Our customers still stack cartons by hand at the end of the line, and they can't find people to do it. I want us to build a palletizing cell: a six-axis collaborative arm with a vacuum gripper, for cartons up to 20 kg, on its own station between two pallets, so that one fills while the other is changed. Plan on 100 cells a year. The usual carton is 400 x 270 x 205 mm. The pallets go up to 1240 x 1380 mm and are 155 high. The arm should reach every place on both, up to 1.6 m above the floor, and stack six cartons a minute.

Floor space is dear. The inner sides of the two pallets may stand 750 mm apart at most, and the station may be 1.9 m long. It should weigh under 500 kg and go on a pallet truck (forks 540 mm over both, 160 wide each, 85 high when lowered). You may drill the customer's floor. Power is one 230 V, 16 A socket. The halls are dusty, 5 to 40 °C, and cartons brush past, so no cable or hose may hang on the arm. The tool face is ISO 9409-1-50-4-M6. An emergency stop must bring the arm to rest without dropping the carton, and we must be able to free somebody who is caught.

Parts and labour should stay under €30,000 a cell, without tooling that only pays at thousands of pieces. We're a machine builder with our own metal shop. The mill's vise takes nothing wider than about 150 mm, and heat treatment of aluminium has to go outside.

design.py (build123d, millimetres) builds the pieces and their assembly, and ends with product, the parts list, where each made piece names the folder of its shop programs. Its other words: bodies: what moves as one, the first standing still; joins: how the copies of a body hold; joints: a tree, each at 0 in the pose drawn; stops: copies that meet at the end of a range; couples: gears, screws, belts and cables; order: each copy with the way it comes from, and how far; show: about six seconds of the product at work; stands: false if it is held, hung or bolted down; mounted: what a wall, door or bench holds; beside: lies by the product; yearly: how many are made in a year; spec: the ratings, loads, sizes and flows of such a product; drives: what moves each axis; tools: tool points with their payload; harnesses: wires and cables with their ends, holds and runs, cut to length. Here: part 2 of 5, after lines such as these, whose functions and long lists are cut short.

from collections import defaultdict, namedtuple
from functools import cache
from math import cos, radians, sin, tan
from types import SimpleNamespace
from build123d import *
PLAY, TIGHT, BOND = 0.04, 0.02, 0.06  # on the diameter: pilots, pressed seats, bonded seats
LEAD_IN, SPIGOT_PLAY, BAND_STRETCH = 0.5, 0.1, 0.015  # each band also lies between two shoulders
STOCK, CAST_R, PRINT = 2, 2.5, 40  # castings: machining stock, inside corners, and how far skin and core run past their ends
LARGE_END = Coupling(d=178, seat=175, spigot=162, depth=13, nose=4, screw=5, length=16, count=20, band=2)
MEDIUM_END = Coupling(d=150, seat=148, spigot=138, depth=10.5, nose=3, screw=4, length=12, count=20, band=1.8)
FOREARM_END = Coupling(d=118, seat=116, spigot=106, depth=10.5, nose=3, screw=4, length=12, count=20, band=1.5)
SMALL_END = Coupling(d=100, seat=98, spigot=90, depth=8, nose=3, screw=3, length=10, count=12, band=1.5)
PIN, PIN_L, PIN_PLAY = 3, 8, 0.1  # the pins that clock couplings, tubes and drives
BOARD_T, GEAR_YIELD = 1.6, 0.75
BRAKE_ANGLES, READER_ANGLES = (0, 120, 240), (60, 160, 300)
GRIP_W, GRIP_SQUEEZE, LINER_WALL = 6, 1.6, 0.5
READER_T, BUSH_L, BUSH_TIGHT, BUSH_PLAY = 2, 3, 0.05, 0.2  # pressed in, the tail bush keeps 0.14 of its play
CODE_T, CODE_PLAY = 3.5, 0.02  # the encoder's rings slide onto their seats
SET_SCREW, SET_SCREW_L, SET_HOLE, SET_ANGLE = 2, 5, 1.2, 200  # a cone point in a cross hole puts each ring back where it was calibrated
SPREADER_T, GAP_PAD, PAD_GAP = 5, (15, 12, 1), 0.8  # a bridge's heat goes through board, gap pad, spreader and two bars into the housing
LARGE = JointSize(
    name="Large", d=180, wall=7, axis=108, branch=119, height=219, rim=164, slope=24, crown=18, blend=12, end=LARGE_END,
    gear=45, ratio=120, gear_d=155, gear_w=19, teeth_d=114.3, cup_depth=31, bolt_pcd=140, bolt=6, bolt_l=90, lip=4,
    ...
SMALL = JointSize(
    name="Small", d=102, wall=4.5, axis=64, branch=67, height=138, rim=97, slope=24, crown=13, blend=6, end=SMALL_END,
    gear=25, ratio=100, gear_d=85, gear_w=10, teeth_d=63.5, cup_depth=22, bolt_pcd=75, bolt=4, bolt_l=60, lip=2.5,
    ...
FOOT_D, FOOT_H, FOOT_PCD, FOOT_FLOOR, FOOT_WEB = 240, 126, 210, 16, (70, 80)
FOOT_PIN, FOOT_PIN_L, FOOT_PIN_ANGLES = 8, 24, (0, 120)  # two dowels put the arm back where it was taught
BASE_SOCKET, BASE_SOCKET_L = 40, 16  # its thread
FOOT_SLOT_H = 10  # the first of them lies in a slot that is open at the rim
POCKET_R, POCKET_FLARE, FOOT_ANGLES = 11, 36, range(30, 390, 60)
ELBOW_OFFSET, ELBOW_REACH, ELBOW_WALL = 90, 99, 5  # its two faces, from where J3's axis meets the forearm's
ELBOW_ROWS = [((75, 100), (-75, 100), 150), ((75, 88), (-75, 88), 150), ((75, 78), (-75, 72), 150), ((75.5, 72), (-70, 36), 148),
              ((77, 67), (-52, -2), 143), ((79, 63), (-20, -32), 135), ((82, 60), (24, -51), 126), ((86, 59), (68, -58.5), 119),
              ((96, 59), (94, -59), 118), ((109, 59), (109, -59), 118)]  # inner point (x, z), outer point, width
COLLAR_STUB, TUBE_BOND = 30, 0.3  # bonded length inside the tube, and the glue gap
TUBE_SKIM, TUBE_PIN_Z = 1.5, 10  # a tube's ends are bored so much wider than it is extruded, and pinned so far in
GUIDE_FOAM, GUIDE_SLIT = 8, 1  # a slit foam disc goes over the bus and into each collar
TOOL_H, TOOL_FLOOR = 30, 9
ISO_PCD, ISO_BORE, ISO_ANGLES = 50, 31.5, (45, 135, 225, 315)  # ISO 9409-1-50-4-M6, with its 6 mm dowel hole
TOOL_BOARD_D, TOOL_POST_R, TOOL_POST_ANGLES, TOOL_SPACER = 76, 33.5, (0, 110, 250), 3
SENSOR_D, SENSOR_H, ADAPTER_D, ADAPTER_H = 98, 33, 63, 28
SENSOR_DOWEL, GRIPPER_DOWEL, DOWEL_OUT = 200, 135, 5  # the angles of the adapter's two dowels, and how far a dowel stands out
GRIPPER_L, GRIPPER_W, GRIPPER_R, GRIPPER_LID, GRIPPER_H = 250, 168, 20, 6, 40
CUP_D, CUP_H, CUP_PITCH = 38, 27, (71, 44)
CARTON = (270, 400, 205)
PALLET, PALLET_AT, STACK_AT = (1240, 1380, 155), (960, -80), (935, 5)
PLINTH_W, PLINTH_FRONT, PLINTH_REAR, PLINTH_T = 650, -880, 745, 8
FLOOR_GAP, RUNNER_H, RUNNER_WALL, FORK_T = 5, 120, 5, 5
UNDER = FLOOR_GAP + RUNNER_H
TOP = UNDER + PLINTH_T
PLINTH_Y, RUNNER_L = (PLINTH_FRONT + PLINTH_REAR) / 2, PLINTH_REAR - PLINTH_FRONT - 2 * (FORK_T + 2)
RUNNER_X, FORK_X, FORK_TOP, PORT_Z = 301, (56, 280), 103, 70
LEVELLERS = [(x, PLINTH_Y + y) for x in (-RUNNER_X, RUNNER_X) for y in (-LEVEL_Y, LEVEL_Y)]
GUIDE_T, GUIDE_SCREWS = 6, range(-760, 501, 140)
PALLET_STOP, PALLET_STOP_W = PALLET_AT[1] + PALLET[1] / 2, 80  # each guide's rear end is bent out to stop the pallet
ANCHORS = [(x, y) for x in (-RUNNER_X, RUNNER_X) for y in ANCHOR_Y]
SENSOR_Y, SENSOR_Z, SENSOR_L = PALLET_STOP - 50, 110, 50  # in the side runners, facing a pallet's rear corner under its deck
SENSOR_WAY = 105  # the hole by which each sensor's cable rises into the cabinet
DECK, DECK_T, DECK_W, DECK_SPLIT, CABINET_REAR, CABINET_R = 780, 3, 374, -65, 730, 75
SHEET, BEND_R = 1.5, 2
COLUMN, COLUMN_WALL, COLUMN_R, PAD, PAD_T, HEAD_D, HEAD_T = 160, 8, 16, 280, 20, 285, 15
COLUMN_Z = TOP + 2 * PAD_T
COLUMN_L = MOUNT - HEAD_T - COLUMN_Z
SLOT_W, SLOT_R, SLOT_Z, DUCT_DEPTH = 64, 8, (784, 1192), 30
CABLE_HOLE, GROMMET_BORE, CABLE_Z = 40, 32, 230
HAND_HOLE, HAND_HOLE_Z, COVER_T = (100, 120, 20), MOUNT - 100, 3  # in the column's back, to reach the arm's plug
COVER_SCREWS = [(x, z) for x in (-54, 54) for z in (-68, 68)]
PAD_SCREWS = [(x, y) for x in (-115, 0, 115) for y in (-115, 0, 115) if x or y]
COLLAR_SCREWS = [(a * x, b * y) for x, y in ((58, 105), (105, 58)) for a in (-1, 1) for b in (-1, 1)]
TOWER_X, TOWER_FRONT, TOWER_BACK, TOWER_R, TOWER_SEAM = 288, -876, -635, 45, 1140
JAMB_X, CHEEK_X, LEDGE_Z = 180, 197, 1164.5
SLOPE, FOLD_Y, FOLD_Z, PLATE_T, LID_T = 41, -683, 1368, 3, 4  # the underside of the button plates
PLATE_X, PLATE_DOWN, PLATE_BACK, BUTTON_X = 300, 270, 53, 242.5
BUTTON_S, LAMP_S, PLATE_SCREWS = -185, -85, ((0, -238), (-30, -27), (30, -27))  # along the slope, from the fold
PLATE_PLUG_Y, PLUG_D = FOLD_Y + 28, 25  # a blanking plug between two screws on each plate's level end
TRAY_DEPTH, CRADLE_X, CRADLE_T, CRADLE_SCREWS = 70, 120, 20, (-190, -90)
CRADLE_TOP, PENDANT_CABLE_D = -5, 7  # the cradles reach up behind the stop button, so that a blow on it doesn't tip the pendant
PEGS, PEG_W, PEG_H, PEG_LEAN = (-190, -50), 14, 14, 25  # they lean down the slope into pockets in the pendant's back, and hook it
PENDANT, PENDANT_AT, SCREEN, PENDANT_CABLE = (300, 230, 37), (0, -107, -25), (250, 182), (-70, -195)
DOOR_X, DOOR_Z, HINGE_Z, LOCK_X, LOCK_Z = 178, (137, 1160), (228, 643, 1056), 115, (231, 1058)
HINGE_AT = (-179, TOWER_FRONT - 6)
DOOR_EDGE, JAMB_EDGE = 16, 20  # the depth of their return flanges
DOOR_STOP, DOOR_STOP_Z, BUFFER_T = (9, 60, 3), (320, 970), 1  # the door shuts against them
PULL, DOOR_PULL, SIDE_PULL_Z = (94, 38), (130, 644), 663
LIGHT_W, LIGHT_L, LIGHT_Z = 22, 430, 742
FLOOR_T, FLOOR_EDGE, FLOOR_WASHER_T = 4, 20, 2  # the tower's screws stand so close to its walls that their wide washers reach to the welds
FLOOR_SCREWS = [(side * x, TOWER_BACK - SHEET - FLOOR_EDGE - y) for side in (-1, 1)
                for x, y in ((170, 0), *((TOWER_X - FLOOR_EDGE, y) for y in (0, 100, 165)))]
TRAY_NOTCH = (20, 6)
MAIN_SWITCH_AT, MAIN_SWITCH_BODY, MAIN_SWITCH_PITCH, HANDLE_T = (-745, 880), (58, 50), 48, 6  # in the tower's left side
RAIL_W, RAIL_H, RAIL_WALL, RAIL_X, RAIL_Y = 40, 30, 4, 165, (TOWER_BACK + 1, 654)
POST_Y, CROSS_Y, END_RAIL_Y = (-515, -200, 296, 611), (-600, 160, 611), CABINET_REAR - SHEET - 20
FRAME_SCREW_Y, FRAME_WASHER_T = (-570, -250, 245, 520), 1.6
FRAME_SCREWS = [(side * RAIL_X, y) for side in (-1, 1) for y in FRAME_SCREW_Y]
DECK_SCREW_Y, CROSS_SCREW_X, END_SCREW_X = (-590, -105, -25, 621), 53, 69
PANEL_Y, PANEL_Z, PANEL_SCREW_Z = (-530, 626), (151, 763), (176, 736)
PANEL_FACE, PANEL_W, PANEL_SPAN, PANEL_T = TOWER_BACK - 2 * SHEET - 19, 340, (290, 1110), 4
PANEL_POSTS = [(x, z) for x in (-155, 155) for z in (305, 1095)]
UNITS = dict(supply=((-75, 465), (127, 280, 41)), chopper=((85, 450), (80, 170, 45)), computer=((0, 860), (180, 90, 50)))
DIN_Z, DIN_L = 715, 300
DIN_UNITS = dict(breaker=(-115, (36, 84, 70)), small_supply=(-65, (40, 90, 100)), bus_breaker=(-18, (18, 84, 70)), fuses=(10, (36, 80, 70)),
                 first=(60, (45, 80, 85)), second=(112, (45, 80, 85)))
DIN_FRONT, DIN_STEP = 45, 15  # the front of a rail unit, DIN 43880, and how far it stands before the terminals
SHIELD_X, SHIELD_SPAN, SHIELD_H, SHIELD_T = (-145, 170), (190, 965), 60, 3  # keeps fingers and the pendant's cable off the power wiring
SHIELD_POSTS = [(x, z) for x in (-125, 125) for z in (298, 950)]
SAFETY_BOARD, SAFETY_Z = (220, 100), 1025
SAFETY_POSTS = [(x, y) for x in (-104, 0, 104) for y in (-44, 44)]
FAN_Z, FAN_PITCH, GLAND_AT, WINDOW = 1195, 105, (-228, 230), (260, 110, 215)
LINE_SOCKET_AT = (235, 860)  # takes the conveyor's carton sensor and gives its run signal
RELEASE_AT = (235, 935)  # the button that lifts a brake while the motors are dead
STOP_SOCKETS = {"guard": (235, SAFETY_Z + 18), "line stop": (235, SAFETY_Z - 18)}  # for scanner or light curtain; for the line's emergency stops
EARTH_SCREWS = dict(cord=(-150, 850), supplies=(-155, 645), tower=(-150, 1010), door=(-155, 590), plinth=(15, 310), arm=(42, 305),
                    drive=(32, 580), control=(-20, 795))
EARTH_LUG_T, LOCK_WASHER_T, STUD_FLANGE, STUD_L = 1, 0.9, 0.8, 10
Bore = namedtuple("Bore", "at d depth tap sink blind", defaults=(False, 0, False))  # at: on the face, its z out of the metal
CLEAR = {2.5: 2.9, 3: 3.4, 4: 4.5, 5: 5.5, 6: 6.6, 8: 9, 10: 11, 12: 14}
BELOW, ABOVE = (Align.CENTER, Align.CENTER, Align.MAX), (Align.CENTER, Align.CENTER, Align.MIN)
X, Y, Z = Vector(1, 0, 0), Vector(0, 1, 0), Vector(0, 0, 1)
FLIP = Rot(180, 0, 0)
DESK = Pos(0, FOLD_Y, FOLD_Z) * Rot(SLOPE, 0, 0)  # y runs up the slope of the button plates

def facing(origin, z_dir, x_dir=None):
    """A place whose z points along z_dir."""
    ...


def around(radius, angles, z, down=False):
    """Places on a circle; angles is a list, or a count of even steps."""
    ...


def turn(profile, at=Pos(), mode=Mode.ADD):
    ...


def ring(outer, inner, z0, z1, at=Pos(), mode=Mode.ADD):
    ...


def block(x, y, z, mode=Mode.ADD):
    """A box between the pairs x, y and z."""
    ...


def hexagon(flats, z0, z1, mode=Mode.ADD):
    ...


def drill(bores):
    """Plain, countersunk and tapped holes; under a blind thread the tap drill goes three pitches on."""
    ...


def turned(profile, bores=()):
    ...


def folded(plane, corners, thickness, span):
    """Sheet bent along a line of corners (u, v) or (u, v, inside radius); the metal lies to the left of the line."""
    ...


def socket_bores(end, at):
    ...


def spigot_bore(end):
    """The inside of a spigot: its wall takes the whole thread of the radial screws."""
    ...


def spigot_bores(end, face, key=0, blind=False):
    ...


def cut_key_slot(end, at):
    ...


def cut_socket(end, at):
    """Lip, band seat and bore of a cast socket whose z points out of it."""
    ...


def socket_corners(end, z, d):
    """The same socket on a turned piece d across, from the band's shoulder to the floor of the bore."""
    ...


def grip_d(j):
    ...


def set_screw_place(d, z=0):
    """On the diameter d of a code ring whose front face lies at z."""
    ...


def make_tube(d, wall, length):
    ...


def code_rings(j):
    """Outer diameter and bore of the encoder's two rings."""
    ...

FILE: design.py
def make_code_ring(j, side):
    d, bore = code_rings(j)[side]
    return turned([(bore, 0, 0.3), (d, 0), (d, CODE_T), (bore, CODE_T)], [Bore(set_screw_place(d), SET_SCREW, (d - bore) / 2 + 0.5)])


def make_set_screw():
    """ISO 4027; at z = 0 its cone bears on the edge of the cross hole."""
    flat = SET_SCREW / 4
    tip = (flat - SET_HOLE) / 2
    with BuildPart() as screw:
        turn([(0, tip), (flat, tip), (SET_SCREW, (SET_SCREW - SET_HOLE) / 2), (SET_SCREW, tip + SET_SCREW_L), (0, tip + SET_SCREW_L)])
        hexagon(0.9, tip + SET_SCREW_L - 1.5, SET_SCREW_L, Mode.SUBTRACT)
    return screw.part


def make_gap_pad():
    return plate(*GAP_PAD, 1)


def bush_d(j):
    return j.tube_d + 3


def make_encoder_reader(j):
    """Reads the output's ring from behind, and the motor's ring with a head that reaches down past it."""
    with BuildPart() as reader:
        with BuildSketch():
            Circle(j.code_d / 2 + 1)
            with Locations(*around(j.post_r / 2, READER_ANGLES, 0)):
                SlotCenterToCenter(j.post_r, 8)
            Circle(bush_d(j) / 2, mode=Mode.SUBTRACT)
            with Locations(*around(j.post_r, READER_ANGLES, 0)):
                Circle(1.6, mode=Mode.SUBTRACT)
        extrude(amount=READER_T)
        block((-4, 4), (-j.code_d / 2, 5 - j.code_d / 2), (j.ring_z - j.output_ring_z, 0))
    return reader.part


def make_tail_bush(j):
    """Sits in the encoder reader and steadies the cable tube, which turns only as fast as the joint."""
    bore, seat = j.tube_d + BUSH_PLAY, bush_d(j) + BUSH_TIGHT
    return turned([(bore, 0, 0.3), (seat, 0, 0.3), (seat, READER_T), (seat + 3, READER_T), (seat + 3, BUSH_L), (bore, BUSH_L)])


def make_cable_grip(j, bundle):
    free = grip_d(j) + GRIP_SQUEEZE  # squeezed in its bore, it closes on the wires
    return turned([(bundle, 0, 1), (free, 0), (free, GRIP_W, 1.5), (bundle, GRIP_W, 1)])


def make_board_grip(j, bundle):
    """Holds the bus in the middle of the drive board, so that the twist stays off the plug and the wires off the board's edge."""
    free, rim, low, high = j.tube_d + GRIP_SQUEEZE, j.tube_d + 4, -1.5, BOARD_T + 1.5
    return turned([(bundle, low, 1), (rim, low, 1), (rim, 0), (free, 0), (free, BOARD_T), (rim, BOARD_T), (rim, high), (bundle, high, 1)])


# ---------------------------------------------------------------- foot, tubes and elbow
def foot_profile():
    neck = LARGE_END.spigot - 8
    return [(170, 0, 1), (FOOT_D, 0, LEAD_IN), (FOOT_D, 10, 0, 8), (LARGE.d, 90, 0, 60), *socket_corners(LARGE_END, FOOT_H, LARGE.d),
            (neck, FOOT_H - LARGE_END.depth), (neck, FOOT_WEB[1], 0, 3), (BASE_SOCKET + 1, FOOT_WEB[1]), (BASE_SOCKET + 1, FOOT_WEB[0]), (170, FOOT_WEB[0], 0, 3)]


FOOT_EARTH = Pos(0, 60, FOOT_WEB[1])


def foot_bores():
    return ([Bore(p, CLEAR[10], FOOT_FLOOR) for p in around(FOOT_PCD / 2, FOOT_ANGLES, FOOT_FLOOR)] + socket_bores(LARGE_END, Pos(0, 0, FOOT_H))
            + [Bore(p, FOOT_PIN + PIN_PLAY, 12, blind=True) for p in around(FOOT_PCD / 2, FOOT_PIN_ANGLES[1:], 0, down=True)]
            + [Bore(FOOT_EARTH, 4, FOOT_WEB[1] - FOOT_WEB[0], tap=True)])


def make_foot():
    apex, reach = FOOT_PCD / 2 - POCKET_R / sin(radians(POCKET_FLARE)), 50
    with BuildSketch() as pocket:
        Polygon((apex, 0), (apex + reach, -reach * tan(radians(POCKET_FLARE))), (apex + reach, reach * tan(radians(POCKET_FLARE))), align=None)
        fillet(pocket.vertices().sort_by(Axis.X)[0], POCKET_R)
    with BuildPart() as foot:
        turn(foot_profile())
        for place in around(0, FOOT_ANGLES, FOOT_FLOOR):
            extrude(place * pocket.sketch, FOOT_H, mode=Mode.SUBTRACT)
        with BuildSketch():
            SlotCenterPoint((FOOT_D / 2, 0), (FOOT_PCD / 2 - 1, 0), FOOT_PIN + PIN_PLAY)
        extrude(amount=FOOT_SLOT_H, mode=Mode.SUBTRACT)
        cut_key_slot(LARGE_END, Pos(0, 0, FOOT_H))
        drill(foot_bores())
    return foot.part


def tube_seat(c):
    return c.tube_d - 2 * c.tube_wall + TUBE_SKIM


def arm_tube_profile(c, length):
    seat, bore, depth = tube_seat(c), c.tube_d - 2 * c.tube_wall, COLLAR_STUB + 1
    return [(seat, 0, LEAD_IN), (c.tube_d, 0), (c.tube_d, length), (seat, length, LEAD_IN), (seat, length - depth), (bore, length - depth - 3),
            (bore, depth + 3), (seat, depth)]


def arm_tube_bores(c, length):
    return [Bore(facing((c.tube_d / 2, 0, z), X), PIN, c.tube_wall) for z in (TUBE_PIN_Z, length - TUBE_PIN_Z)]


def make_arm_tube(c, length):
    """Its two pin holes lie on one line, and so keep the axes at its ends parallel."""
    return turned(arm_tube_profile(c, length), arm_tube_bores(c, length))


def collar_profile(c):
    """A spigot for the housing, the rest of the band's seat, the flare, and the stub that is bonded into the tube."""
    end, seat = c.end, c.band - c.end.depth
    front, back, stub = LEAD_IN - end.depth, c.length + COLLAR_STUB, tube_seat(c) - TUBE_BOND
    outside = [(end.spigot - SPIGOT_PLAY, front, LEAD_IN), (end.spigot - SPIGOT_PLAY, end.nose), (end.seat, end.nose), (end.seat, seat), (end.d, seat),
               (end.d, seat + 5, 0, 20), (c.tube_d, round(0.87 * c.length), 0, 25), (c.tube_d, c.length), (stub, c.length), (stub, back, 1)]
    mouth = spigot_bore(end)
    if mouth <= stub - 8:
        return [(mouth, front, LEAD_IN), *outside, (stub - 8, back, LEAD_IN), (stub - 8, 12), (mouth, 4)]
    return [(mouth, front, LEAD_IN), *outside, (stub - 8, back, LEAD_IN), (stub - 8, c.length - 16), (mouth, c.length - 30)]


def collar_bores(c):
    return spigot_bores(c.end, 0, c.key) + [Bore(facing((tube_seat(c) / 2, 0, c.length + TUBE_PIN_Z), X), PIN, 5)]


def make_collar(c):
    return turned(collar_profile(c), collar_bores(c))


def guide_d(c):
    return round(tube_seat(c) - TUBE_BOND - 6)


def make_tube_guide(c, bundle):
    with BuildPart() as guide:
        ring(guide_d(c), bundle, 0, GUIDE_FOAM)
        block((0, guide_d(c)), (-GUIDE_SLIT / 2, GUIDE_SLIT / 2), (0, GUIDE_FOAM), Mode.SUBTRACT)
    return guide.part


ELBOW_ENDS = ((MEDIUM_END, Pos(0, 0, ELBOW_OFFSET)), (FOREARM_END, facing((ELBOW_REACH, 0, 0), X, Z)))


@cache
def elbow_skin(inset=0):
    with BuildPart() as skin:
        for (x0, z0), (x1, z1), width in ELBOW_ROWS:
            across = Vector(x0 - x1, 0, z0 - z1)
            with BuildSketch(Plane(((x0 + x1) / 2, 0, (z0 + z1) / 2), across, across.cross(Y))):
                with BuildLine():  # an ellipse whose seam lies inside the bend
                    Spline(*[((across.length / 2 - inset) * cos(radians(a)), (width / 2 - inset) * sin(radians(a))) for a in range(0, 360, 20)], periodic=True)
                make_face()
        loft()
    return skin.part


@cache
def elbow_room():
    with BuildPart() as room:
        add(elbow_skin(ELBOW_WALL))
        for end, at in ELBOW_ENDS:
            neck = end.spigot - 8
            turn([(neck, PRINT), (neck, -end.depth - 3), (end.d, -end.depth - 9), (end.d, PRINT)], at, Mode.SUBTRACT)
            ring(neck, 0, 0, PRINT, at)
    return room.part


def elbow_bores():
    return [bore for end, at in ELBOW_ENDS for bore in socket_bores(end, at)]


def make_elbow():
    with BuildPart() as elbow:
        add(elbow_skin())
        for end, at in ELBOW_ENDS:
            cut_socket(end, at)
        add(elbow_room(), mode=Mode.SUBTRACT)
        drill(elbow_bores())
    return elbow.part


# ---------------------------------------------------------------- the hand
def tool_flange_profile():
    neck = SMALL_END.spigot - 8
    return [(ISO_BORE, 0, LEAD_IN), (SMALL_END.d, 0, 1), *socket_corners(SMALL_END, TOOL_H, SMALL_END.d),
            (neck, TOOL_H - SMALL_END.depth), (neck, TOOL_FLOOR), (ISO_BORE, TOOL_FLOOR, LEAD_IN)]


TOOL_GROOVE = (97, 12, 18)  # the dark groove round the flange: diameter, from, to
TOOL_MARK = 300  # the angle of the small hole in its rim, by which the last axis is set to zero


def tool_flange_bores():
    return ([Bore(p, 6, TOOL_FLOOR, tap=True) for p in around(ISO_PCD / 2, ISO_ANGLES, 0, down=True)]
            + [Bore(p, 6, TOOL_FLOOR) for p in around(ISO_PCD / 2, (180,), 0, down=True)]
            + [Bore(p, 3, TOOL_FLOOR, tap=True) for p in around(TOOL_POST_R, TOOL_POST_ANGLES, 0, down=True)]
            + [Bore(p * Rot(0, 90, 0), 3, 4, blind=True) for p in around(SMALL_END.d / 2, [TOOL_MARK], TOOL_GROOVE[1] / 2)]
            + socket_bores(SMALL_END, Pos(0, 0, TOOL_H)))


def make_tool_flange():
    with BuildPart() as flange:
        turn(tool_flange_profile())
        ring(SMALL.d, *TOOL_GROOVE, mode=Mode.SUBTRACT)
        cut_key_slot(SMALL_END, Pos(0, 0, TOOL_H))
        drill(tool_flange_bores())
    return flange.part


def make_tool_board():
    with BuildPart() as board:
        Cylinder(TOOL_BOARD_D / 2, BOARD_T, align=ABOVE)
        drill([Bore(p, 3.2, BOARD_T) for p in around(TOOL_POST_R, TOOL_POST_ANGLES, BOARD_T)])
    return board.part


def make_force_sensor():
    """Hangs from z = 0, with the ISO 9409-1-50-4-M6 pattern on both faces; the lower dowel hole lies beside a screw's well."""
    profile = [(26, 3), (ISO_BORE - PLAY, 3, LEAD_IN), (ISO_BORE - PLAY, 0), (SENSOR_D, 0, 1), (SENSOR_D, -SENSOR_H, 0, 3), (ISO_BORE, -SENSOR_H, LEAD_IN),
               (ISO_BORE, 4 - SENSOR_H), (26, 4 - SENSOR_H)]
    bores = [Bore(p, d, depth) for p in around(ISO_PCD / 2, ISO_ANGLES, -SENSOR_H, down=True) for d, depth in ((CLEAR[6], SENSOR_H), (11, SENSOR_H - 11))]
    dowels = [Bore(p, 6.05, 7) for p in (Pos(-ISO_PCD / 2, 0, 0), *around(ISO_PCD / 2, [SENSOR_DOWEL], -SENSOR_H, down=True))]
    return turned(profile, bores + dowels + [Bore(p, 6, 14) for p in around(ISO_PCD / 2, 4, -SENSOR_H, down=True)])


def adapter_profile():
    pilot = ISO_BORE - PLAY
    return [(26, -3, LEAD_IN), (pilot, -3, LEAD_IN), (pilot, 0), (ADAPTER_D, 0, 1), (ADAPTER_D, ADAPTER_H, 1), (pilot, ADAPTER_H),
            (pilot, ADAPTER_H + 3, LEAD_IN), (26, ADAPTER_H + 3, LEAD_IN)]


def adapter_bores():
    return ([Bore(p, CLEAR[6], ADAPTER_H) for p in around(ISO_PCD / 2, 4, 0, down=True)]
            + [Bore(p, 6, ADAPTER_H) for p in around(ISO_PCD / 2, (SENSOR_DOWEL, GRIPPER_DOWEL), 0, down=True)]
            + [Bore(p * Rot(0, 90, 0), 3, 2, blind=True) for p in around(ADAPTER_D / 2, range(10, 370, 60), ADAPTER_H / 2)])  # for a pin spanner


def make_adapter():
    return turned(adapter_profile(), adapter_bores())


CUP_PLACES = [Pos((a - 1.5) * CUP_PITCH[0], (b - 1.5) * CUP_PITCH[1], 0) for a in range(4) for b in range(4)]
GRIPPER_WELL = 22  # the socket lies at the bottom of a well under the adapter


def make_gripper_body():
    """Holds the pump, valves and filters; its sixteen G1/8 ports open on z = 0."""
    with BuildPart() as body:
        for z, inset in ((0, 4), (GRIPPER_H, 1)):
            with BuildSketch(Plane.XY.offset(z)):
                RectangleRounded(GRIPPER_L - 2 * inset, GRIPPER_W - 2 * inset, GRIPPER_R - inset)
        loft()
        fillet(body.edges().group_by(Axis.Z)[0], 4)
        drill([Bore(p * FLIP, 9.73, 8) for p in CUP_PLACES] + [Bore(Pos(0, 0, GRIPPER_H), ISO_BORE, GRIPPER_WELL)]
              + [Bore(p, d, depth) for p in around(ISO_PCD / 2, 4, 0, down=True) for d, depth in ((CLEAR[6], GRIPPER_H), (11, 14))]
              + [Bore(facing((GRIPPER_L / 2, 0, 22), X), 16, 8)])  # the pump's exhaust
        with BuildSketch(facing((GRIPPER_L / 2, -13, 22), X)):  # and its vent
            SlotOverall(15, 3, rotation=90)
        extrude(amount=-6, mode=Mode.SUBTRACT)
    return body.part


def make_gripper_lid():
    with BuildPart() as lid:
        with BuildSketch():
            RectangleRounded(GRIPPER_L, GRIPPER_W, GRIPPER_R)
        extrude(amount=GRIPPER_LID)
        fillet(lid.edges().group_by(Axis.Z)[-1], 3)
        drill([Bore(Pos(0, 0, GRIPPER_LID), ISO_BORE, GRIPPER_LID)] + [Bore(p, CLEAR[6], GRIPPER_LID) for p in around(ISO_PCD / 2, 4, GRIPPER_LID)]
              + [Bore(p, 6.05, GRIPPER_LID) for p in around(ISO_PCD / 2, [GRIPPER_DOWEL], GRIPPER_LID)])
    return lid.part


def make_suction_cup():
    return turned([(5, 6), (9.73, 6), (9.73, 0), (15, 0), (15, -8), (CUP_D - 4, -15, 0, 1.5), (23, -20), (CUP_D, 1 - CUP_H), (CUP_D, -CUP_H),
                   (CUP_D - 4, -CUP_H), (18, -20), (25, -15), (5, -9)])


def make_carton():
    with BuildPart() as carton:
        Box(*CARTON, align=ABOVE)
        fillet(carton.edges(), 3)
        with Locations((0, 0, CARTON[2] / 2)):
            Box(*(size - 10 for size in CARTON), mode=Mode.SUBTRACT)
    return carton.part


def make_pallet():
    w, length, h = PALLET
    with BuildPart() as pallet:
        for y in (-1, 0, 1):
            with Locations((0, y * (length / 2 - 50), 0)):
                Box(w, 100, 18, align=ABOVE)
        for x in (-1, 0, 1):
            with Locations((x * (w / 2 - 25), 0, 18)):
                Box(50, length, h - 40, align=ABOVE)
        for y in (-1, 1):
            with Locations((0, y * 340, 18)):
                Box(w, 280, 50, align=ABOVE, mode=Mode.SUBTRACT)
            with Locations((0, y * (length / 2 - 85), h)):
                Box(w, 170, 22, align=BELOW)
        with Locations(*[(0, (k - 2.5) * 168, h) for k in range(6)]):
            Box(w, 125, 22, align=BELOW)
    return pallet.part


# ---------------------------------------------------------------- plinth, column and cabinet frame
Member = namedtuple("Member", "w h wall r length bores")  # box tube along Y: w across X, h along Z


def box_tube(m):
    with BuildSketch(Plane.XZ) as section:
        RectangleRounded(m.w, m.h, m.r)
        RectangleRounded(m.w - 2 * m.wall, m.h - 2 * m.wall, m.r - m.wall, mode=Mode.SUBTRACT)
    extrude(section.sketch, m.length / 2, both=True)
    drill(m.bores)


def make_member(m):
    with BuildPart() as member:
        box_tube(m)
    return member.part


def rail(length, bores=()):
    return Member(RAIL_W, RAIL_H, RAIL_WALL, 6, length, bores)


def deck_taps(points):
    return [Bore(Pos(x, y, RAIL_H / 2), 4, RAIL_WALL, tap=True) for x, y in points]


RAIL_L, RAIL_MID, RAIL_Z = RAIL_Y[1] - RAIL_Y[0], sum(RAIL_Y) / 2, (TOP + RAIL_H / 2, DECK - DECK_T - RAIL_H / 2)
GUIDE_Z, POST_Z = FLOOR_GAP + RUNNER_H / 2, sum(RAIL_Z) / 2
SIDE_RUNNER = Member(40, RUNNER_H, RUNNER_WALL, 7.5, RUNNER_L,
                     [Bore(facing((20 * side, y - PLINTH_Y, 0), X * side), 5, RUNNER_WALL, tap=True) for side in (-1, 1) for y in GUIDE_SCREWS]
                     + [Bore(facing((0, y - PLINTH_Y, side * RUNNER_H / 2), Z * side), CLEAR[12], RUNNER_WALL) for side in (-1, 1) for x, y in LEVELLERS + ANCHORS if x > 0]
                     + [Bore(facing((20, SENSOR_Y - PLINTH_Y, SENSOR_Z - GUIDE_Z), X), 12.5, 40)])
MIDDLE_RUNNER = Member(100, RUNNER_H, RUNNER_WALL, 8, RUNNER_L, [])
TOP_RAIL = rail(RAIL_L, deck_taps((0, y - RAIL_MID) for y in DECK_SCREW_Y))
BOTTOM_RAIL = rail(RAIL_L, [Bore(Pos(0, y - RAIL_MID, RAIL_H / 2), CLEAR[8], RAIL_H) for y in FRAME_SCREW_Y])
POST = rail(RAIL_Z[1] - RAIL_Z[0] - RAIL_H, [Bore(facing((RAIL_W / 2, z - POST_Z, 0), X), 4, RAIL_WALL, tap=True) for z in PANEL_SCREW_Z])
CROSS_RAIL = rail(2 * RAIL_X - RAIL_W, deck_taps((0, y) for y in (-CROSS_SCREW_X, CROSS_SCREW_X)))
END_RAIL = rail(200, deck_taps((0, y) for y in (-END_SCREW_X, END_SCREW_X)))
COLUMN_MID = COLUMN_Z + COLUMN_L / 2
COLUMN_TUBE = Member(COLUMN, COLUMN, COLUMN_WALL, COLUMN_R, COLUMN_L,
                     [Bore(Pos(a, z - COLUMN_MID, COLUMN / 2), 6, COLUMN_WALL, tap=True) for a in (-45, 45) for z in (1062, 1142)]
                     + [Bore(facing((COLUMN / 2, z - COLUMN_MID, a), X), 6, COLUMN_WALL, tap=True) for a in (-45, 45) for z in (1000, 1062, 1142)]
                     + [Bore(Pos(x, HAND_HOLE_Z + z - COLUMN_MID, -COLUMN / 2) * FLIP, 5, COLUMN_WALL, tap=True) for x, z in COVER_SCREWS])


def make_column():
    with BuildPart() as column:
        box_tube(COLUMN_TUBE)
        with BuildSketch(Plane.YZ.offset(COLUMN / 2)):
            with Locations((sum(SLOT_Z) / 2 - COLUMN_MID, 0)):
                RectangleRounded(SLOT_Z[1] - SLOT_Z[0], SLOT_W, SLOT_R)
        extrude(amount=-COLUMN_WALL, mode=Mode.SUBTRACT)
        with BuildSketch(Pos(0, HAND_HOLE_Z - COLUMN_MID, -COLUMN / 2)):
            RectangleRounded(*HAND_HOLE)
        extrude(amount=COLUMN_WALL, mode=Mode.SUBTRACT)
        drill([Bore(Pos(0, CABLE_Z - COLUMN_MID, COLUMN / 2), CABLE_HOLE, COLUMN_WALL)])
    return column.part


def make_column_duct():
    """The channel behind the column's slot."""
    x0, x1, y = COLUMN / 2 - COLUMN_WALL, COLUMN / 2 - COLUMN_WALL - DUCT_DEPTH, SLOT_W / 2 + 2
    with BuildPart() as duct:
        folded(Plane.XY, [(x0, y), (x1, y, BEND_R), (x1, -y, BEND_R), (x0, -y)], 2, SLOT_Z)
    return duct.part


def plate(w, length, t, r, bores=(), window=None):
    with BuildPart() as piece:
        with BuildSketch():
            RectangleRounded(w, length, r)
            if window:
                RectangleRounded(*window, mode=Mode.SUBTRACT)
        extrude(amount=t)
        drill(bores)
    return piece.part


def through(points, d, t, tap=False):
    return [Bore(Pos(x, y, t), d, t, tap) for x, y in points]


PLINTH_TAPS = through([(x, y - PLINTH_Y) for x, y in FLOOR_SCREWS + FRAME_SCREWS], 8, PLINTH_T, True)
PAD_TAPS, COLLAR_TAPS = through(PAD_SCREWS, 12, PAD_T, True), through([p for p in COLLAR_SCREWS if sum(p) > 0], 4, PLINTH_T, True)
HEAD_BORES = ([Bore(p, 10, HEAD_T, tap=True) for p in around(FOOT_PCD / 2, FOOT_ANGLES, HEAD_T)]
              + [Bore(p, FOOT_PIN, HEAD_T) for p in around(FOOT_PCD / 2, FOOT_PIN_ANGLES, HEAD_T)])
BLOCK_TAPS = [Bore(Pos() * FLIP, 12, PAD_T, tap=True)]
CROSS_BAR_L = RUNNER_X - (SIDE_RUNNER.w + MIDDLE_RUNNER.w) / 2


def make_plinth_plate():
    studs = through([(x, y - PLINTH_Y) for x, y in LEVELLERS + ANCHORS], CLEAR[12], PLINTH_T)
    cables = through([(side * SENSOR_WAY, SENSOR_Y - PLINTH_Y) for side in (-1, 1)], CABLE_HOLE, PLINTH_T)
    return plate(PLINTH_W, PLINTH_REAR - PLINTH_FRONT, PLINTH_T, 4, PLINTH_TAPS + studs + cables)


def make_fork_plate():
    """Closes the runners' ends, with two openings for forks and the cable port."""
    edge, (a, b) = PLINTH_W / 2 - 2, FORK_X
    half = [(a, FLOOR_GAP), (a, FORK_TOP), (b, FORK_TOP), (b, FLOOR_GAP), (edge - 2, FLOOR_GAP), (edge - 2, UNDER)]
    with BuildPart() as fork:
        with BuildSketch() as outline:
            Polygon(*half, *[(-x, z) for x, z in half[::-1]], align=None)
            fillet([v for v in outline.vertices() if v.Y < UNDER - 1 and not (v.Y < FORK_TOP - 1 and abs(abs(v.X) - b) < 1)], 10)
            with Locations((0, PORT_Z)):
                Circle(22.5, mode=Mode.SUBTRACT)
            with Locations(*[(s * x, z) for s in (-1, 1) for x, z in ((288, 113), (312, 113), (288, 90))]):
                Circle(2.5, mode=Mode.SUBTRACT)
        extrude(amount=FORK_T)
    return fork.part


def make_cross_bar():
    return plate(CROSS_BAR_L, 60, PAD_T, 2)  # under the column


def make_foot_block():
    return plate(24, 28, PAD_T, 2, BLOCK_TAPS)


def make_column_pad(stock=0):
    """stock: what is faced off after welding, here and on the column's two ends."""
    return plate(PAD, PAD, PAD_T + stock, 15, [] if stock else PAD_TAPS)


def make_column_foot(stock=0):
    """Drawn with its faced side up."""
    return plate(PAD, PAD, PAD_T + stock, 15, through(PAD_SCREWS, CLEAR[12], PAD_T + stock), (100, 100, 20))


def make_column_collar():
    """Carries the deck. Each of its two halves lies against two sides of the tube, whatever size that is rolled to"""
    with BuildPart() as half:
        add(plate(250, 250, PLINTH_T, 20, COLLAR_TAPS, (COLUMN, COLUMN, COLUMN_R - 4)))
        split(bisect_by=Plane((0, 0, 0), z_dir=(1, 1, 0)).offset(3), keep=Keep.TOP)
    return half.part


def make_head_plate(stock=0):
    return turned([(110, 0), (HEAD_D, 0), (HEAD_D, HEAD_T + stock), (110, HEAD_T + stock)], [] if stock else HEAD_BORES)


def make_column_cover():
    return plate(HAND_HOLE[0] + 24, HAND_HOLE[1] + 32, COVER_T, 8, through(COVER_SCREWS, CLEAR[5], COVER_T))


GUIDE_X = RUNNER_X + SIDE_RUNNER.w / 2 + GUIDE_T
GUIDE_END, GUIDE_SPAN = [(GUIDE_X, PALLET_STOP, 8), (GUIDE_X + PALLET_STOP_W, PALLET_STOP)], (FLOOR_GAP, UNDER - 2)


def guide_bores(side):
    """Countersunk: the heads lie under the face on which the pallet slides."""
    return [Bore(facing((side * GUIDE_X, y, GUIDE_Z), X * side), CLEAR[5], GUIDE_T, sink=11.6) for y in GUIDE_SCREWS]

def guide_strip(start):
    """The strip from the corners start to the stop, with a notch for the sensor."""
    folded(Plane.XY, [*start, *GUIDE_END], GUIDE_T, GUIDE_SPAN)
    with BuildSketch(facing((GUIDE_X, SENSOR_Y, SENSOR_Z + 13), X)) as notch:
        SlotCenterToCenter(26, 26, rotation=90)
    extrude(notch.sketch, -GUIDE_T, mode=Mode.SUBTRACT)


def make_pallet_guide():
    """Lies on the plinth's side; its nose is bent in to lead the pallet."""
    knee, nose, angle, high = Vector(GUIDE_X, PLINTH_FRONT - 8), 80, 32, FLOOR_GAP + 70
    tip = knee + Vector(-sin(radians(angle)), -cos(radians(angle))) * nose
    with BuildPart() as guide:
        guide_strip([(tip.X, tip.Y), (knee.X, knee.Y, 8)])
        block((0, 2 * GUIDE_X), (tip.Y - 10, PLINTH_FRONT + 14), (high, TOP), Mode.SUBTRACT)
        fillet([e for e in guide.edges() if abs(e.length - GUIDE_T) < 0.01 and e.center().Y < tip.Y + 5], 15)
        drill(guide_bores(1) + [Bore(facing(tip + (knee - tip) * 0.3 + Z * (FLOOR_GAP + 35), (knee - tip).cross(Z), Z), 5, GUIDE_T)])
    return guide.part


def make_left_pallet_guide():
    """The same without the nose"""
    with BuildPart() as guide:
        guide_strip([(GUIDE_X, GUIDE_SCREWS[0] - 30)])
    return handed(guide.part, -1, guide_bores(-1))


# ---------------------------------------------------------------- cabinet skin
DECK_SCREWS = (COLLAR_SCREWS + [(s * RAIL_X, y) for s in (-1, 1) for y in DECK_SCREW_Y] + [(s * CROSS_SCREW_X, y) for s in (-1, 1) for y in CROSS_Y[:2]]
               + [(s * END_SCREW_X, END_RAIL_Y) for s in (-1, 1)])
DECK_PLUG_Y, WALL_X = 660, RAIL_X + RAIL_W / 2
PULL_HOLE = (PULL[0] - 9.4, PULL[1] - 9.4)


def make_deck(front):
    y0, y1 = (TOWER_BACK + 1, DECK_SPLIT - 0.3) if front else (DECK_SPLIT + 0.3, CABINET_REAR)
    with BuildPart() as deck:
        with BuildSketch() as outline:
            with Locations((0, (y0 + y1) / 2)):
                Rectangle(DECK_W, y1 - y0)
            if not front:
                fillet(outline.vertices().group_by(Axis.Y)[-1], CABINET_R)
                with Locations((0, DECK_PLUG_Y)):
                    Circle(PLUG_D / 2, mode=Mode.SUBTRACT)
            RectangleRounded(COLUMN + 2, COLUMN + 2, COLUMN_R - 1, mode=Mode.SUBTRACT)
            with Locations(*[p for p in DECK_SCREWS if y0 < p[1] < y1]):
                Circle(2.5, mode=Mode.SUBTRACT)
        extrude(amount=DECK_T)
    return deck.part


def make_end_shell():
    x, y, r = WALL_X + SHEET, PANEL_Y[1] + 1, CABINET_R - SHEET
    with BuildPart() as shell:
        folded(Plane.XY, [(x, y), (x, CABINET_REAR, r), (-x, CABINET_REAR, r), (-x, y)], SHEET, (TOP, DECK - DECK_T))
    return shell.part


PANEL_MID = sum(PANEL_Y) / 2
PANEL_SCREWS = [(y - PANEL_MID, z) for y in (POST_Y[0], POST_Y[-1]) for z in PANEL_SCREW_Z]


def make_side_panel():
    """Two notches set it down on its lower screws."""
    with BuildPart() as panel:
        with BuildSketch():
            with Locations((0, sum(PANEL_Z) / 2)):
                RectangleRounded(PANEL_Y[1] - PANEL_Y[0], PANEL_Z[1] - PANEL_Z[0], 3)
            with Locations((0, SIDE_PULL_Z)):
                RectangleRounded(*PULL_HOLE, 1, mode=Mode.SUBTRACT)
            with Locations(*PANEL_SCREWS):
                Circle(2.5, mode=Mode.SUBTRACT)
            with Locations(*PANEL_SCREWS[::2]):
                edge = PANEL_Z[0] - PANEL_SCREW_Z[0]
                Polygon((-2.5, 0), (-2.5, -7), (-9, edge), (9, edge), (2.5, -7), (2.5, 0), align=None, mode=Mode.SUBTRACT)
        extrude(amount=SHEET)
    return panel.part


FILLER_Y = (TOWER_BACK + 1, PANEL_Y[0] - 1)


def make_filler():
    return plate(FILLER_Y[1] - FILLER_Y[0], DECK - DECK_T - TOP, SHEET, 1)  # between tower and side panel


# ---------------------------------------------------------------- control tower
CORNER = Vector(TOWER_X - TOWER_R, TOWER_FRONT + TOWER_R)
TOWER_LINE = [(TOWER_X, TOWER_FRONT, TOWER_R - SHEET), (TOWER_X, TOWER_BACK, BEND_R), (TOWER_X - 30, TOWER_BACK)]
BACK_FACE = TOWER_BACK - 2 * SHEET  # the inner face of the back panel
BACK = facing((0, TOWER_BACK - SHEET, 0), -Y)
PANEL = facing((0, PANEL_FACE, 0), -Y)
FRONT = facing((0, TOWER_FRONT, 0), -Y)
MAIN_SWITCH = facing((-TOWER_X, *MAIN_SWITCH_AT), -X, -Y)
SWITCH_SCREWS = [(a * MAIN_SWITCH_PITCH / 2, b * MAIN_SWITCH_PITCH / 2) for a in (-1, 1) for b in (-1, 1)]
SWITCH_TAPS = [Bore(Pos(x, y, -SHEET), 4, 10) for x, y in SWITCH_SCREWS]


def desk(s, lift=0):
    """(y, z) of the point s along the slope and lift above it."""
    point = (DESK * Pos(0, s, lift)).position
    return point.Y, point.Z


def along_desk(lift, y=None, z=None):
    """How far along the slope a line at lift reaches y, or z."""
    y0, z0 = desk(0, lift)
    return (y - y0) / cos(radians(SLOPE)) if z is None else (z - z0) / sin(radians(SLOPE))


def light_place(side):
    return facing((side * CORNER.X, CORNER.Y, LIGHT_Z), (side, -1, 0), Z)


def light_screws(side):
    return [facing((side * TOWER_X, CORNER.Y + 21, LIGHT_Z + end * (LIGHT_L / 2 + 8)), X * side) for end in (-1, 1)]


def handed(part, side, left_bores=()):
    with BuildPart() as piece:
        add(part)
        if side < 0:
            mirror(about=Plane.YZ, mode=Mode.REPLACE)
            drill(left_bores)
    return piece.part


def make_tower_side(side):
    """The round corner is formed in three stretches, which stay within 0.3 of it."""
    with BuildPart() as wall:
        folded(Plane.XY, [(JAMB_X, TOWER_FRONT + JAMB_EDGE), (JAMB_X, TOWER_FRONT, BEND_R), *TOWER_LINE], SHEET, (TOP, TOWER_SEAM - 0.6))
        for r in (TOWER_R - 5, TOWER_R + 5):
            with BuildSketch(Plane(light_place(1)).offset(r)):
                SlotOverall(LIGHT_L, LIGHT_W * r / TOWER_R)
        loft(ruled=True, mode=Mode.SUBTRACT)
        drill([Bore(p, CLEAR[4], SHEET) for p in light_screws(1)])
        if side > 0:  # a pair of holes beside each lock and one between them, kept clear of the jamb's bend
            drill([Bore(FRONT * Pos(JAMB_X + 9, z + dz, 0), 3, SHEET) for z in (*LOCK_Z, sum(LOCK_Z) / 2) for dz in (-13, 13)])
    screws = hinge_screws(-1) + [MAIN_SWITCH * Pos(x, y, 0) for x, y in SWITCH_SCREWS]
    return handed(wall.part, side, [Bore(MAIN_SWITCH, 12, SHEET), *(Bore(p, CLEAR[4], SHEET) for p in screws)])


def make_cheek(side):
    """Goes on from the tower's side up to the button plate; its cut edges are square to the sheet."""
    with BuildPart() as blank:
        folded(Plane.XY, [(JAMB_X, TOWER_FRONT), *TOWER_LINE], SHEET, (TOWER_SEAM, FOLD_Z - 0.3))
        split(bisect_by=Plane(DESK).offset(-0.3), keep=Keep.BOTTOM)
    middle = Vector(BUTTON_X, (TOWER_FRONT + TOWER_BACK) / 2)
    outside = [f for f in blank.faces() if f.area > 500 and abs(f.normal_at().Z) < 0.01 and f.normal_at().dot(f.center() - middle) > 0]
    with BuildPart() as cheek:
        add(Solid.thicken(Shell(outside), -SHEET))
        block((0, CHEEK_X), (TOWER_FRONT - 1, TOWER_FRONT + 5), (LEDGE_Z - SHEET, FOLD_Z), Mode.SUBTRACT)
        with BuildSketch(facing((TOWER_X, TOWER_BACK - 100, TOWER_SEAM + 7), X)):
            SlotOverall(16, 4)
        extrude(amount=-SHEET, mode=Mode.SUBTRACT)
    return handed(cheek.part, side)


TRAY_KNEE, TRAY_END = along_desk(-TRAY_DEPTH, z=LEDGE_Z), along_desk(-TRAY_DEPTH - SHEET, y=BACK_FACE)


def make_inner_cheek():
    front, low = TOWER_FRONT + SHEET, LEDGE_Z - 12
    corners = [(front, low), (desk(TRAY_KNEE, -TRAY_DEPTH)[0] + 5, low), (BACK_FACE, desk(TRAY_END, -TRAY_DEPTH)[1] - 16),
               (BACK_FACE, FOLD_Z - 0.3), (FOLD_Y + 0.1, FOLD_Z - 0.3), desk(along_desk(-0.3, y=front), -0.3)]
    with BuildPart() as cheek:
        with BuildSketch():
            Polygon(*corners, align=None)
        extrude(amount=SHEET)
    return cheek.part


def plate_screw_places(x, lift):
    return [DESK * Pos(x + dx, s, lift) for dx, s in PLATE_SCREWS] + [Pos(x + dx, PLATE_PLUG_Y, FOLD_Z + lift) for dx, _ in PLATE_SCREWS[1:]]


LID_TAPS = [Bore(p, 4, LID_T, tap=True) for p in plate_screw_places(0, 0)]


def make_cheek_lid():
    """Welded between the cheeks."""
    half, low = (TOWER_X - CHEEK_X) / 2 - SHEET - 0.1, -250
    with BuildPart() as lid:
        folded(Plane.YZ, [(BACK_FACE - 0.1, FOLD_Z), (FOLD_Y, FOLD_Z, LID_T), desk(low)], LID_T, (-half, half))
        with BuildSketch(Plane(DESK)):  # clears the tower's round corner
            with Locations((-half, low), (half, low)):
                Polygon((32, 0), (0, 50), (-32, 0), (0, -50), align=None)
        extrude(amount=-LID_T, mode=Mode.SUBTRACT)
        with BuildSketch(Pos(0, PLATE_PLUG_Y + 11, FOLD_Z)):  # clears the plug
            SlotCenterToCenter(30, PLUG_D + 4, rotation=90)
        extrude(amount=-LID_T, mode=Mode.SUBTRACT)
        drill(LID_TAPS + [Bore(DESK * Pos(0, s, 0), 36, LID_T) for s in (BUTTON_S, LAMP_S)])
    return lid.part


def make_button_plate(side):
    with BuildPart() as cover:
        folded(Plane.YZ, [desk(-PLATE_DOWN), (FOLD_Y, FOLD_Z, 6), (FOLD_Y + PLATE_BACK, FOLD_Z)], PLATE_T, (CHEEK_X, PLATE_X))
        for end, radius in ((0, 55), (-1, 20)):
            fillet(ShapeList(e for e in cover.edges().group_by(Axis.X)[-1] if abs(e.length - PLATE_T) < 0.01).sort_by(Axis.Y)[end], radius)
        drill([Bore(p, CLEAR[4], PLATE_T) for p in plate_screw_places(BUTTON_X, PLATE_T)] + [Bore(Pos(BUTTON_X, PLATE_PLUG_Y, FOLD_Z + PLATE_T), PLUG_D, PLATE_T)]
              + [Bore(DESK * Pos(BUTTON_X, s, PLATE_T), 22.5, PLATE_T) for s in (BUTTON_S, LAMP_S)])  # IEC 60947 22 mm holes
    return handed(cover.part, side)


def make_tray():
    with BuildPart() as tray:
        folded(Plane.YZ, [desk(TRAY_END, -TRAY_DEPTH), (*desk(TRAY_KNEE, -TRAY_DEPTH), BEND_R), (TOWER_FRONT, LEDGE_Z)], SHEET, (-CHEEK_X, CHEEK_X))
        drill([Bore(DESK * Pos(x, s, -TRAY_DEPTH), CLEAR[5], SHEET) for x in (-CRADLE_X, CRADLE_X) for s in CRADLE_SCREWS]
              + [Bore(DESK * Pos(*PENDANT_CABLE, -TRAY_DEPTH), 25, SHEET)])
        with BuildSketch(Pos(0, TOWER_FRONT, LEDGE_Z)):
            RectangleRounded(TRAY_NOTCH[0], 2 * TRAY_NOTCH[1], 2)
        extrude(amount=-SHEET, mode=Mode.SUBTRACT)
    return tray.part


CRADLE_TAPS = [Bore(facing((s, -TRAY_DEPTH, CRADLE_T / 2), -Y), 5, 16, tap=True, blind=True) for s in CRADLE_SCREWS]


def leaning(s, w, h, base=0):
    """The outline of a peg or its pocket, whose upper flank starts at s."""
    lean = h * tan(radians(PEG_LEAN))
    return (s, base), (s - lean, base + h), (s - lean - w, base + h), (s - w, base)


def make_cradle():
    """A hook and two pegs for the pendant, drawn in the slope's own directions."""
    foot, back = PENDANT_AT[1] - PENDANT[1] / 2, PENDANT_AT[2]
    toe = (TRAY_KNEE - 60 * cos(radians(SLOPE)), -TRAY_DEPTH + 60 * sin(radians(SLOPE)))
    pegs = [corner for s in PEGS[::-1] for corner in leaning(s, PEG_W, PEG_H, back)]
    with BuildPart() as cradle:
        with BuildSketch() as outline:
            Polygon(toe, (TRAY_KNEE, -TRAY_DEPTH), (CRADLE_TOP, -TRAY_DEPTH), (CRADLE_TOP, back), *pegs, *leaning(foot, 12, 20, back)[:3], align=None)
            fillet([v for v in outline.vertices() if abs(v.Y - back) > 0.01 or v.X > PEGS[-1] + 1], 3)
        extrude(amount=CRADLE_T)
        drill(CRADLE_TAPS)
    return cradle.part


def make_tower_back():
    edge, dip = TOWER_X - 6, desk(TRAY_END, -TRAY_DEPTH)[1] + 2
    half = [(edge, TOP), (edge, FOLD_Z - 0.3), (CHEEK_X, FOLD_Z - 0.3), (CHEEK_X, dip)]
    with BuildPart() as back:
        with BuildSketch():
            Polygon(*half, *[(-x, z) for x, z in half[::-1]], align=None)
            with Locations((0, WINDOW[2])):  # cables and air pass into the cabinet
                RectangleRounded(*WINDOW[:2], 15, mode=Mode.SUBTRACT)
            for row in range(-4, 5):  # the fan's grille
                with Locations((0, FAN_Z + 11 * row)):
                    SlotOverall(round(2 * (56 ** 2 - (11 * abs(row) + 3) ** 2) ** 0.5), 7, mode=Mode.SUBTRACT)
            with Locations(*[(x, 330 + 14 * row) for x in (-222, 222) for row in range(10)]):  # air outlets
                SlotOverall(50, 7, mode=Mode.SUBTRACT)
            for points, d in ((FAN_SCREWS, CLEAR[4]), (PANEL_POSTS, CLEAR[5]), ([GLAND_AT], 20.5), ([RELEASE_AT], 22.5),
                              ([LINE_SOCKET_AT, *STOP_SOCKETS.values()], 16.5)):
                with Locations(*points):
                    Circle(d / 2, mode=Mode.SUBTRACT)
        extrude(amount=SHEET)
    return back.part


FAN_SCREWS = [(a * FAN_PITCH / 2, FAN_Z + b * FAN_PITCH / 2) for a in (-1, 1) for b in (-1, 1)]


def make_tower_floor():
    """Welded into the tower's foot and bolted to the plinth"""
    x, front = TOWER_X - SHEET - 0.1, TOWER_FRONT + JAMB_EDGE + 0.1
    with BuildPart() as floor:
        with BuildSketch() as outline:
            Polygon((-x, front), (x, front), (x, BACK_FACE), (-x, BACK_FACE), align=None)
            chamfer(outline.vertices().group_by(Axis.Y)[0], 20)
        extrude(amount=FLOOR_T)
        drill(through(FLOOR_SCREWS, CLEAR[8], FLOOR_T))
    return floor.part


def leaf_holes(side):
    return [facing((side * 13, TOWER_FRONT - HINGE_AT[1], z), Y) for z in (-13, 13)]


def hinge_screws(side):
    """Inside the door (1) or the tower's left side (-1)."""
    return [Pos(*HINGE_AT, z) * p * Pos(0, 0, SHEET) for z in HINGE_Z for p in leaf_holes(side)]


def make_door():
    with BuildPart() as door:
        folded(Plane.XY, [(-DOOR_X, TOWER_FRONT + DOOR_EDGE), (-DOOR_X, TOWER_FRONT, BEND_R), (DOOR_X, TOWER_FRONT, BEND_R), (DOOR_X, TOWER_FRONT + DOOR_EDGE)], SHEET, DOOR_Z)
        with BuildSketch(Plane(FRONT)):
            with Locations(DOOR_PULL):
                RectangleRounded(*PULL_HOLE[::-1], 1)
            with Locations(*[(LOCK_X, z) for z in LOCK_Z]):
                Circle(11.25)
        extrude(amount=-SHEET, mode=Mode.SUBTRACT)
        drill([Bore(p, CLEAR[4], SHEET) for p in hinge_screws(1)])
    return door.part


def make_door_stop():
    return plate(*DOOR_STOP, 1)


def make_door_buffer():
    return plate(8, 40, BUFFER_T, 1)


def unit_screws(size):
    return [(a * (size[0] / 2 - 10), b * (size[1] / 2 + 7)) for a in (-1, 1) for b in (-1, 1)]


UNIT_SCREWS = [(x + dx, z + dz) for (x, z), size in UNITS.values() for dx, dz in unit_screws(size)]
DIN_SCREWS = [(x, DIN_Z) for x in (8 - DIN_L / 2, 0, DIN_L / 2 - 8)]
SAFETY_SCREWS = [(x, SAFETY_Z + y) for x, y in SAFETY_POSTS]
PANEL_TAPS = (through([*UNIT_SCREWS, *DIN_SCREWS, *EARTH_SCREWS.values()], 4, PANEL_T, True) + through(SAFETY_SCREWS, 3, PANEL_T, True)
              + through(SHIELD_POSTS, 5, PANEL_T, True))


def make_electrical_panel():
    with BuildPart() as panel:
        with BuildSketch():
            with Locations((0, sum(PANEL_SPAN) / 2)):
                RectangleRounded(PANEL_W, PANEL_SPAN[1] - PANEL_SPAN[0], 5)
        extrude(amount=PANEL_T)
        drill(PANEL_TAPS + through(PANEL_POSTS, CLEAR[5], PANEL_T))
    return panel.part


def make_panel_shield():
    """The fronts of breakers and fuse holder stand through it, and the deeper units as a whole; their terminals stay behind it."""
    with BuildPart() as shield:
        with BuildSketch(Pos(sum(SHIELD_X) / 2, sum(SHIELD_SPAN) / 2)):
            RectangleRounded(SHIELD_X[1] - SHIELD_X[0], SHIELD_SPAN[1] - SHIELD_SPAN[0], 10)
        extrude(amount=SHIELD_T)
        with BuildSketch() as windows:
            for x, (w, h, d) in DIN_UNITS.values():
                with Locations((x, DIN_Z)):
                    Rectangle(w + 2, (h if d - DIN_STEP > SHIELD_H else DIN_FRONT) + 2)
            fillet(windows.vertices(), 2)
        extrude(amount=SHIELD_T, mode=Mode.SUBTRACT)
        drill(through(SHIELD_POSTS, CLEAR[6], SHIELD_T))
    return shield.part


def make_safety_board():
    return plate(*SAFETY_BOARD, BOARD_T, 3, through(SAFETY_POSTS, 3.2, BOARD_T))


# ---------------------------------------------------------------- bought fittings and units of the station
def make_hinge_leaf(on_door):
    """Half of a surface hinge about z; the leaf lies on y = 6."""
    side = 1 if on_door else -1
    with BuildPart() as leaf:
        block((0, side * 20), (0, 6), (-21, 21))
        Cylinder(5.5, 42)
        for z in ((10, 22), (-22, -10)) if on_door else ((-10.1, 10.1),):
            block((-6.2, 6.2), (-7, 7), z, Mode.SUBTRACT)
        Cylinder(2.55 if on_door else 2.5, 42, mode=Mode.SUBTRACT if on_door else Mode.ADD)
        drill([Bore(p, 4, 5.2) for p in leaf_holes(side)])
    return leaf.part


def make_lock_housing():
    return turned([(14, -20.3), (22, -20.3), (22, 0), (28, 0), (28, 5, 2), (18, 5), (18, 0), (14, 0)])


def make_lock_insert():
    with BuildPart() as insert:
        turn([(0, 2), (17.8, 2), (17.8, 0), (13.9, 0), (13.9, -20.4), (0, -20.4)])
        block((-2, 2), (-6, 6), (2, 6))
        block((-4, 4), (-4, 4), (-23.2, -20.4))
        drill([Bore(Pos(0, 0, -23.2) * FLIP, 5, 12)])
    return insert.part


def make_lock_tongue():
    with BuildPart() as tongue:
        block((-10, JAMB_X - LOCK_X + 8), (-10, 10), (-23.4, -20.4))
        fillet(tongue.edges().filter_by(Axis.Z), 6)
        block((-4.05, 4.05), (-4.05, 4.05), (-24, -20), Mode.SUBTRACT)
    return tongue.part


def make_pull():
    w, h = PULL[0] - 10, PULL[1] - 10
    with BuildPart() as pull:
        with BuildSketch():
            RectangleRounded(*PULL, 3)
        extrude(amount=2)
        block((-w / 2, w / 2), (-h / 2, h / 2), (-15, 0))
        for side in (-1, 1):  # barbs behind the sheet
            with BuildSketch(Plane.YZ):
                Polygon(*[(side * y, z) for y, z in ((h / 2, -7), (h / 2 + 0.9, -SHEET - 0.05), (h / 2, -SHEET - 0.05))[::side]], align=None)
            extrude(amount=8, both=True)
        block((1.5 - w / 2, w / 2 - 1.5), (1.5 - h / 2, h / 2 - 1.5), (-13.5, 2), Mode.SUBTRACT)
    return pull.part


LIGHT_TAPS = [Bore(light_place(side).inverse() * p * Pos(0, 0, -SHEET), 4, 6) for side in (-1, 1) for p in light_screws(side)]


def make_light_bar():
    """LED bar with an opal lens; its back follows the tower's corner, whose axis is x."""
    with BuildPart() as bar:
        with BuildSketch(Plane.XY.offset(TOWER_R - 12)):
            SlotOverall(LIGHT_L - 1.5, LIGHT_W - 2.2)
        extrude(amount=15)
        fillet(bar.edges().group_by(Axis.Z)[-1], 2.5)
        inner = TOWER_R - SHEET
        folded(Plane.YZ.rotated((45, 0, 0)), [(inner, -30), (inner, inner, inner - 6), (-30, inner)], 6, (-LIGHT_L / 2 - 16, LIGHT_L / 2 + 16))
        drill(LIGHT_TAPS)
    return bar.part


STOP_AT, SCREEN_AT, SCREEN_ROOM = (122, 94), (0, -12), 1.2  # the glass lies on foam tape, which isn't drawn
PENDANT_SEAM, BUMPER, ENABLER_AT = 24, 24, (70, 0)


def pendant_bumper():
    """Stands 1 proud of each lower corner."""
    with BuildPart() as bumper:
        Box(BUMPER, BUMPER, PENDANT[2] - PENDANT_SEAM, align=BELOW)
        fillet(bumper.edges().filter_by(Axis.Z), 10)
        fillet(bumper.edges().group_by(Axis.Z)[-1], 4)
    return bumper.part


def make_pendant():
    w, h, t = PENDANT
    with BuildPart() as pendant:
        with BuildSketch() as outline:
            with BuildLine():
                Polyline((-w / 2, h / 2), (-w / 2, -h / 2), (w / 2, -h / 2), (w / 2, h / 2))
                ThreePointArc((w / 2, h / 2), (0, h / 2 + 8), (-w / 2, h / 2))
            make_face()
            fillet(outline.vertices(), 16)
        extrude(amount=t)
        fillet(pendant.edges().group_by(Axis.Z)[-1] + pendant.edges().group_by(Axis.Z)[0], 5)
        with BuildSketch(Plane.XY.offset(PENDANT_SEAM)):  # the seam between its two shells
            Rectangle(2 * w, 2 * h)
            offset(outline.sketch, -0.8, mode=Mode.SUBTRACT)
        extrude(amount=1, mode=Mode.SUBTRACT)
        with Locations(*[(side * (w / 2 + 1 - BUMPER / 2), BUMPER / 2 - h / 2 - 1, t + 1) for side in (-1, 1)]):
            add(pendant_bumper())
        for side in (-1, 1):
            with BuildSketch(Plane.YZ.offset(side * CRADLE_X)):
                for s in PEGS:
                    Polygon(*leaning(s - PENDANT_AT[1], PEG_W + 1, PEG_H + 1), align=None)
            extrude(amount=CRADLE_T / 2 + 0.5, both=True, mode=Mode.SUBTRACT)
        with BuildSketch(Pos(*ENABLER_AT)):  # the enabling switch
            SlotOverall(60, 20, rotation=90)
        extrude(amount=-8)
        with Locations((*SCREEN_AT, t)):
            Box(*SCREEN, 4, mode=Mode.SUBTRACT)
        drill([Bore(Pos(*STOP_AT, t), 16, 15), Bore(Pos(STOP_AT[0] - 32, STOP_AT[1], t), 12, 1.5)])
    return pendant.part


def make_screen():
    with BuildPart() as screen:
        Box(*(side - 2 * SCREEN_ROOM for side in SCREEN), 2, align=BELOW)
    return screen.part


def make_stop_button():
    return turned([(0, -15), (16, -15), (16, 0), (22, 0), (22, 9), (31, 9), (30, 22, 0, 3), (0, 22)])


def make_push_button():
    """The button is drawn in one with its bezel"""
    return turned([(0, -35), (22, -35), (22, 0), (31, 0), (31, 3, 1.5), (23, 3), (23, 1), (22, 1), (22, 2), (0, 2)])


def make_main_switch():
    """The square socket that the knob turns is drawn as a plain recess"""
    side, depth = MAIN_SWITCH_BODY
    with BuildPart() as switch:
        with BuildSketch(Plane.XY.offset(-SHEET)):
            RectangleRounded(side, side, 4)
        extrude(amount=-depth)
        drill([Bore(Pos(0, 0, -SHEET), 9, 12), *SWITCH_TAPS])
    return switch.part


def make_switch_plate():
    """When the switch is off, a padlock goes through its collar and the knob."""
    with BuildPart() as front:
        add(plate(64, 64, HANDLE_T, 5, through(SWITCH_SCREWS, CLEAR[4], HANDLE_T) + through([(0, 0)], 14, HANDLE_T)))
        ring(54, 50, HANDLE_T, HANDLE_T + 14)
        drill([Bore(facing((0, -27, HANDLE_T + 7), -Y), 8, 4), Bore(Pos() * FLIP, 19, 2)])
    return front.part


def make_switch_knob():
    top = HANDLE_T + 14
    with BuildPart() as knob:
        turn([(0, 0.2), (18, 0.2), (18, 1.9), (13.9, 1.9), (13.9, HANDLE_T), (49, HANDLE_T), (49, top, 1), (44, top), (44, HANDLE_T + 2), (0, HANDLE_T + 2)])
        with BuildSketch(Plane.XY.offset(HANDLE_T + 2)):
            SlotOverall(46, 12, rotation=90)
        extrude(amount=26)
        block((-3, 3), (-3, 3), (-12, 0.2))
        drill([Bore(facing((-25, 0, HANDLE_T + 7), -X), 8, 5)])
    return knob.part


def make_lamp():
    return turned([(0, -35), (22, -35), (22, 0), (29, 0), (29, 3), (26, 3), (26, 12, 0, 6), (0, 12)])


def make_earth_lock_washer():
    """DIN 127 B4, pressed flat."""
    return make_tube(7.6, 1.75, LOCK_WASHER_T)


def make_earth_stud():
    """ISO 13918 PT; it is masked when its sheet is coated."""
    return turned([(0, 0), (5.5, 0), (5.5, STUD_FLANGE), (4, STUD_FLANGE), (4, STUD_L, 0.4), (0, STUD_L)])


CLIP_T, CLIP_EYE = 2, (0, 11, PENDANT_CABLE_D / 2 + 1)


def make_cable_clip():
    with BuildPart() as clip:
        block((-6, 6), (-6, CLIP_EYE[1]), (0, CLIP_T))
        ring(PENDANT_CABLE_D + 2, 0, -6, 6, facing(CLIP_EYE, X))
        ring(PENDANT_CABLE_D, 0, -6, 6, facing(CLIP_EYE, X), Mode.SUBTRACT)
        drill(through([(0, 0)], 5.3, CLIP_T))
    return clip.part
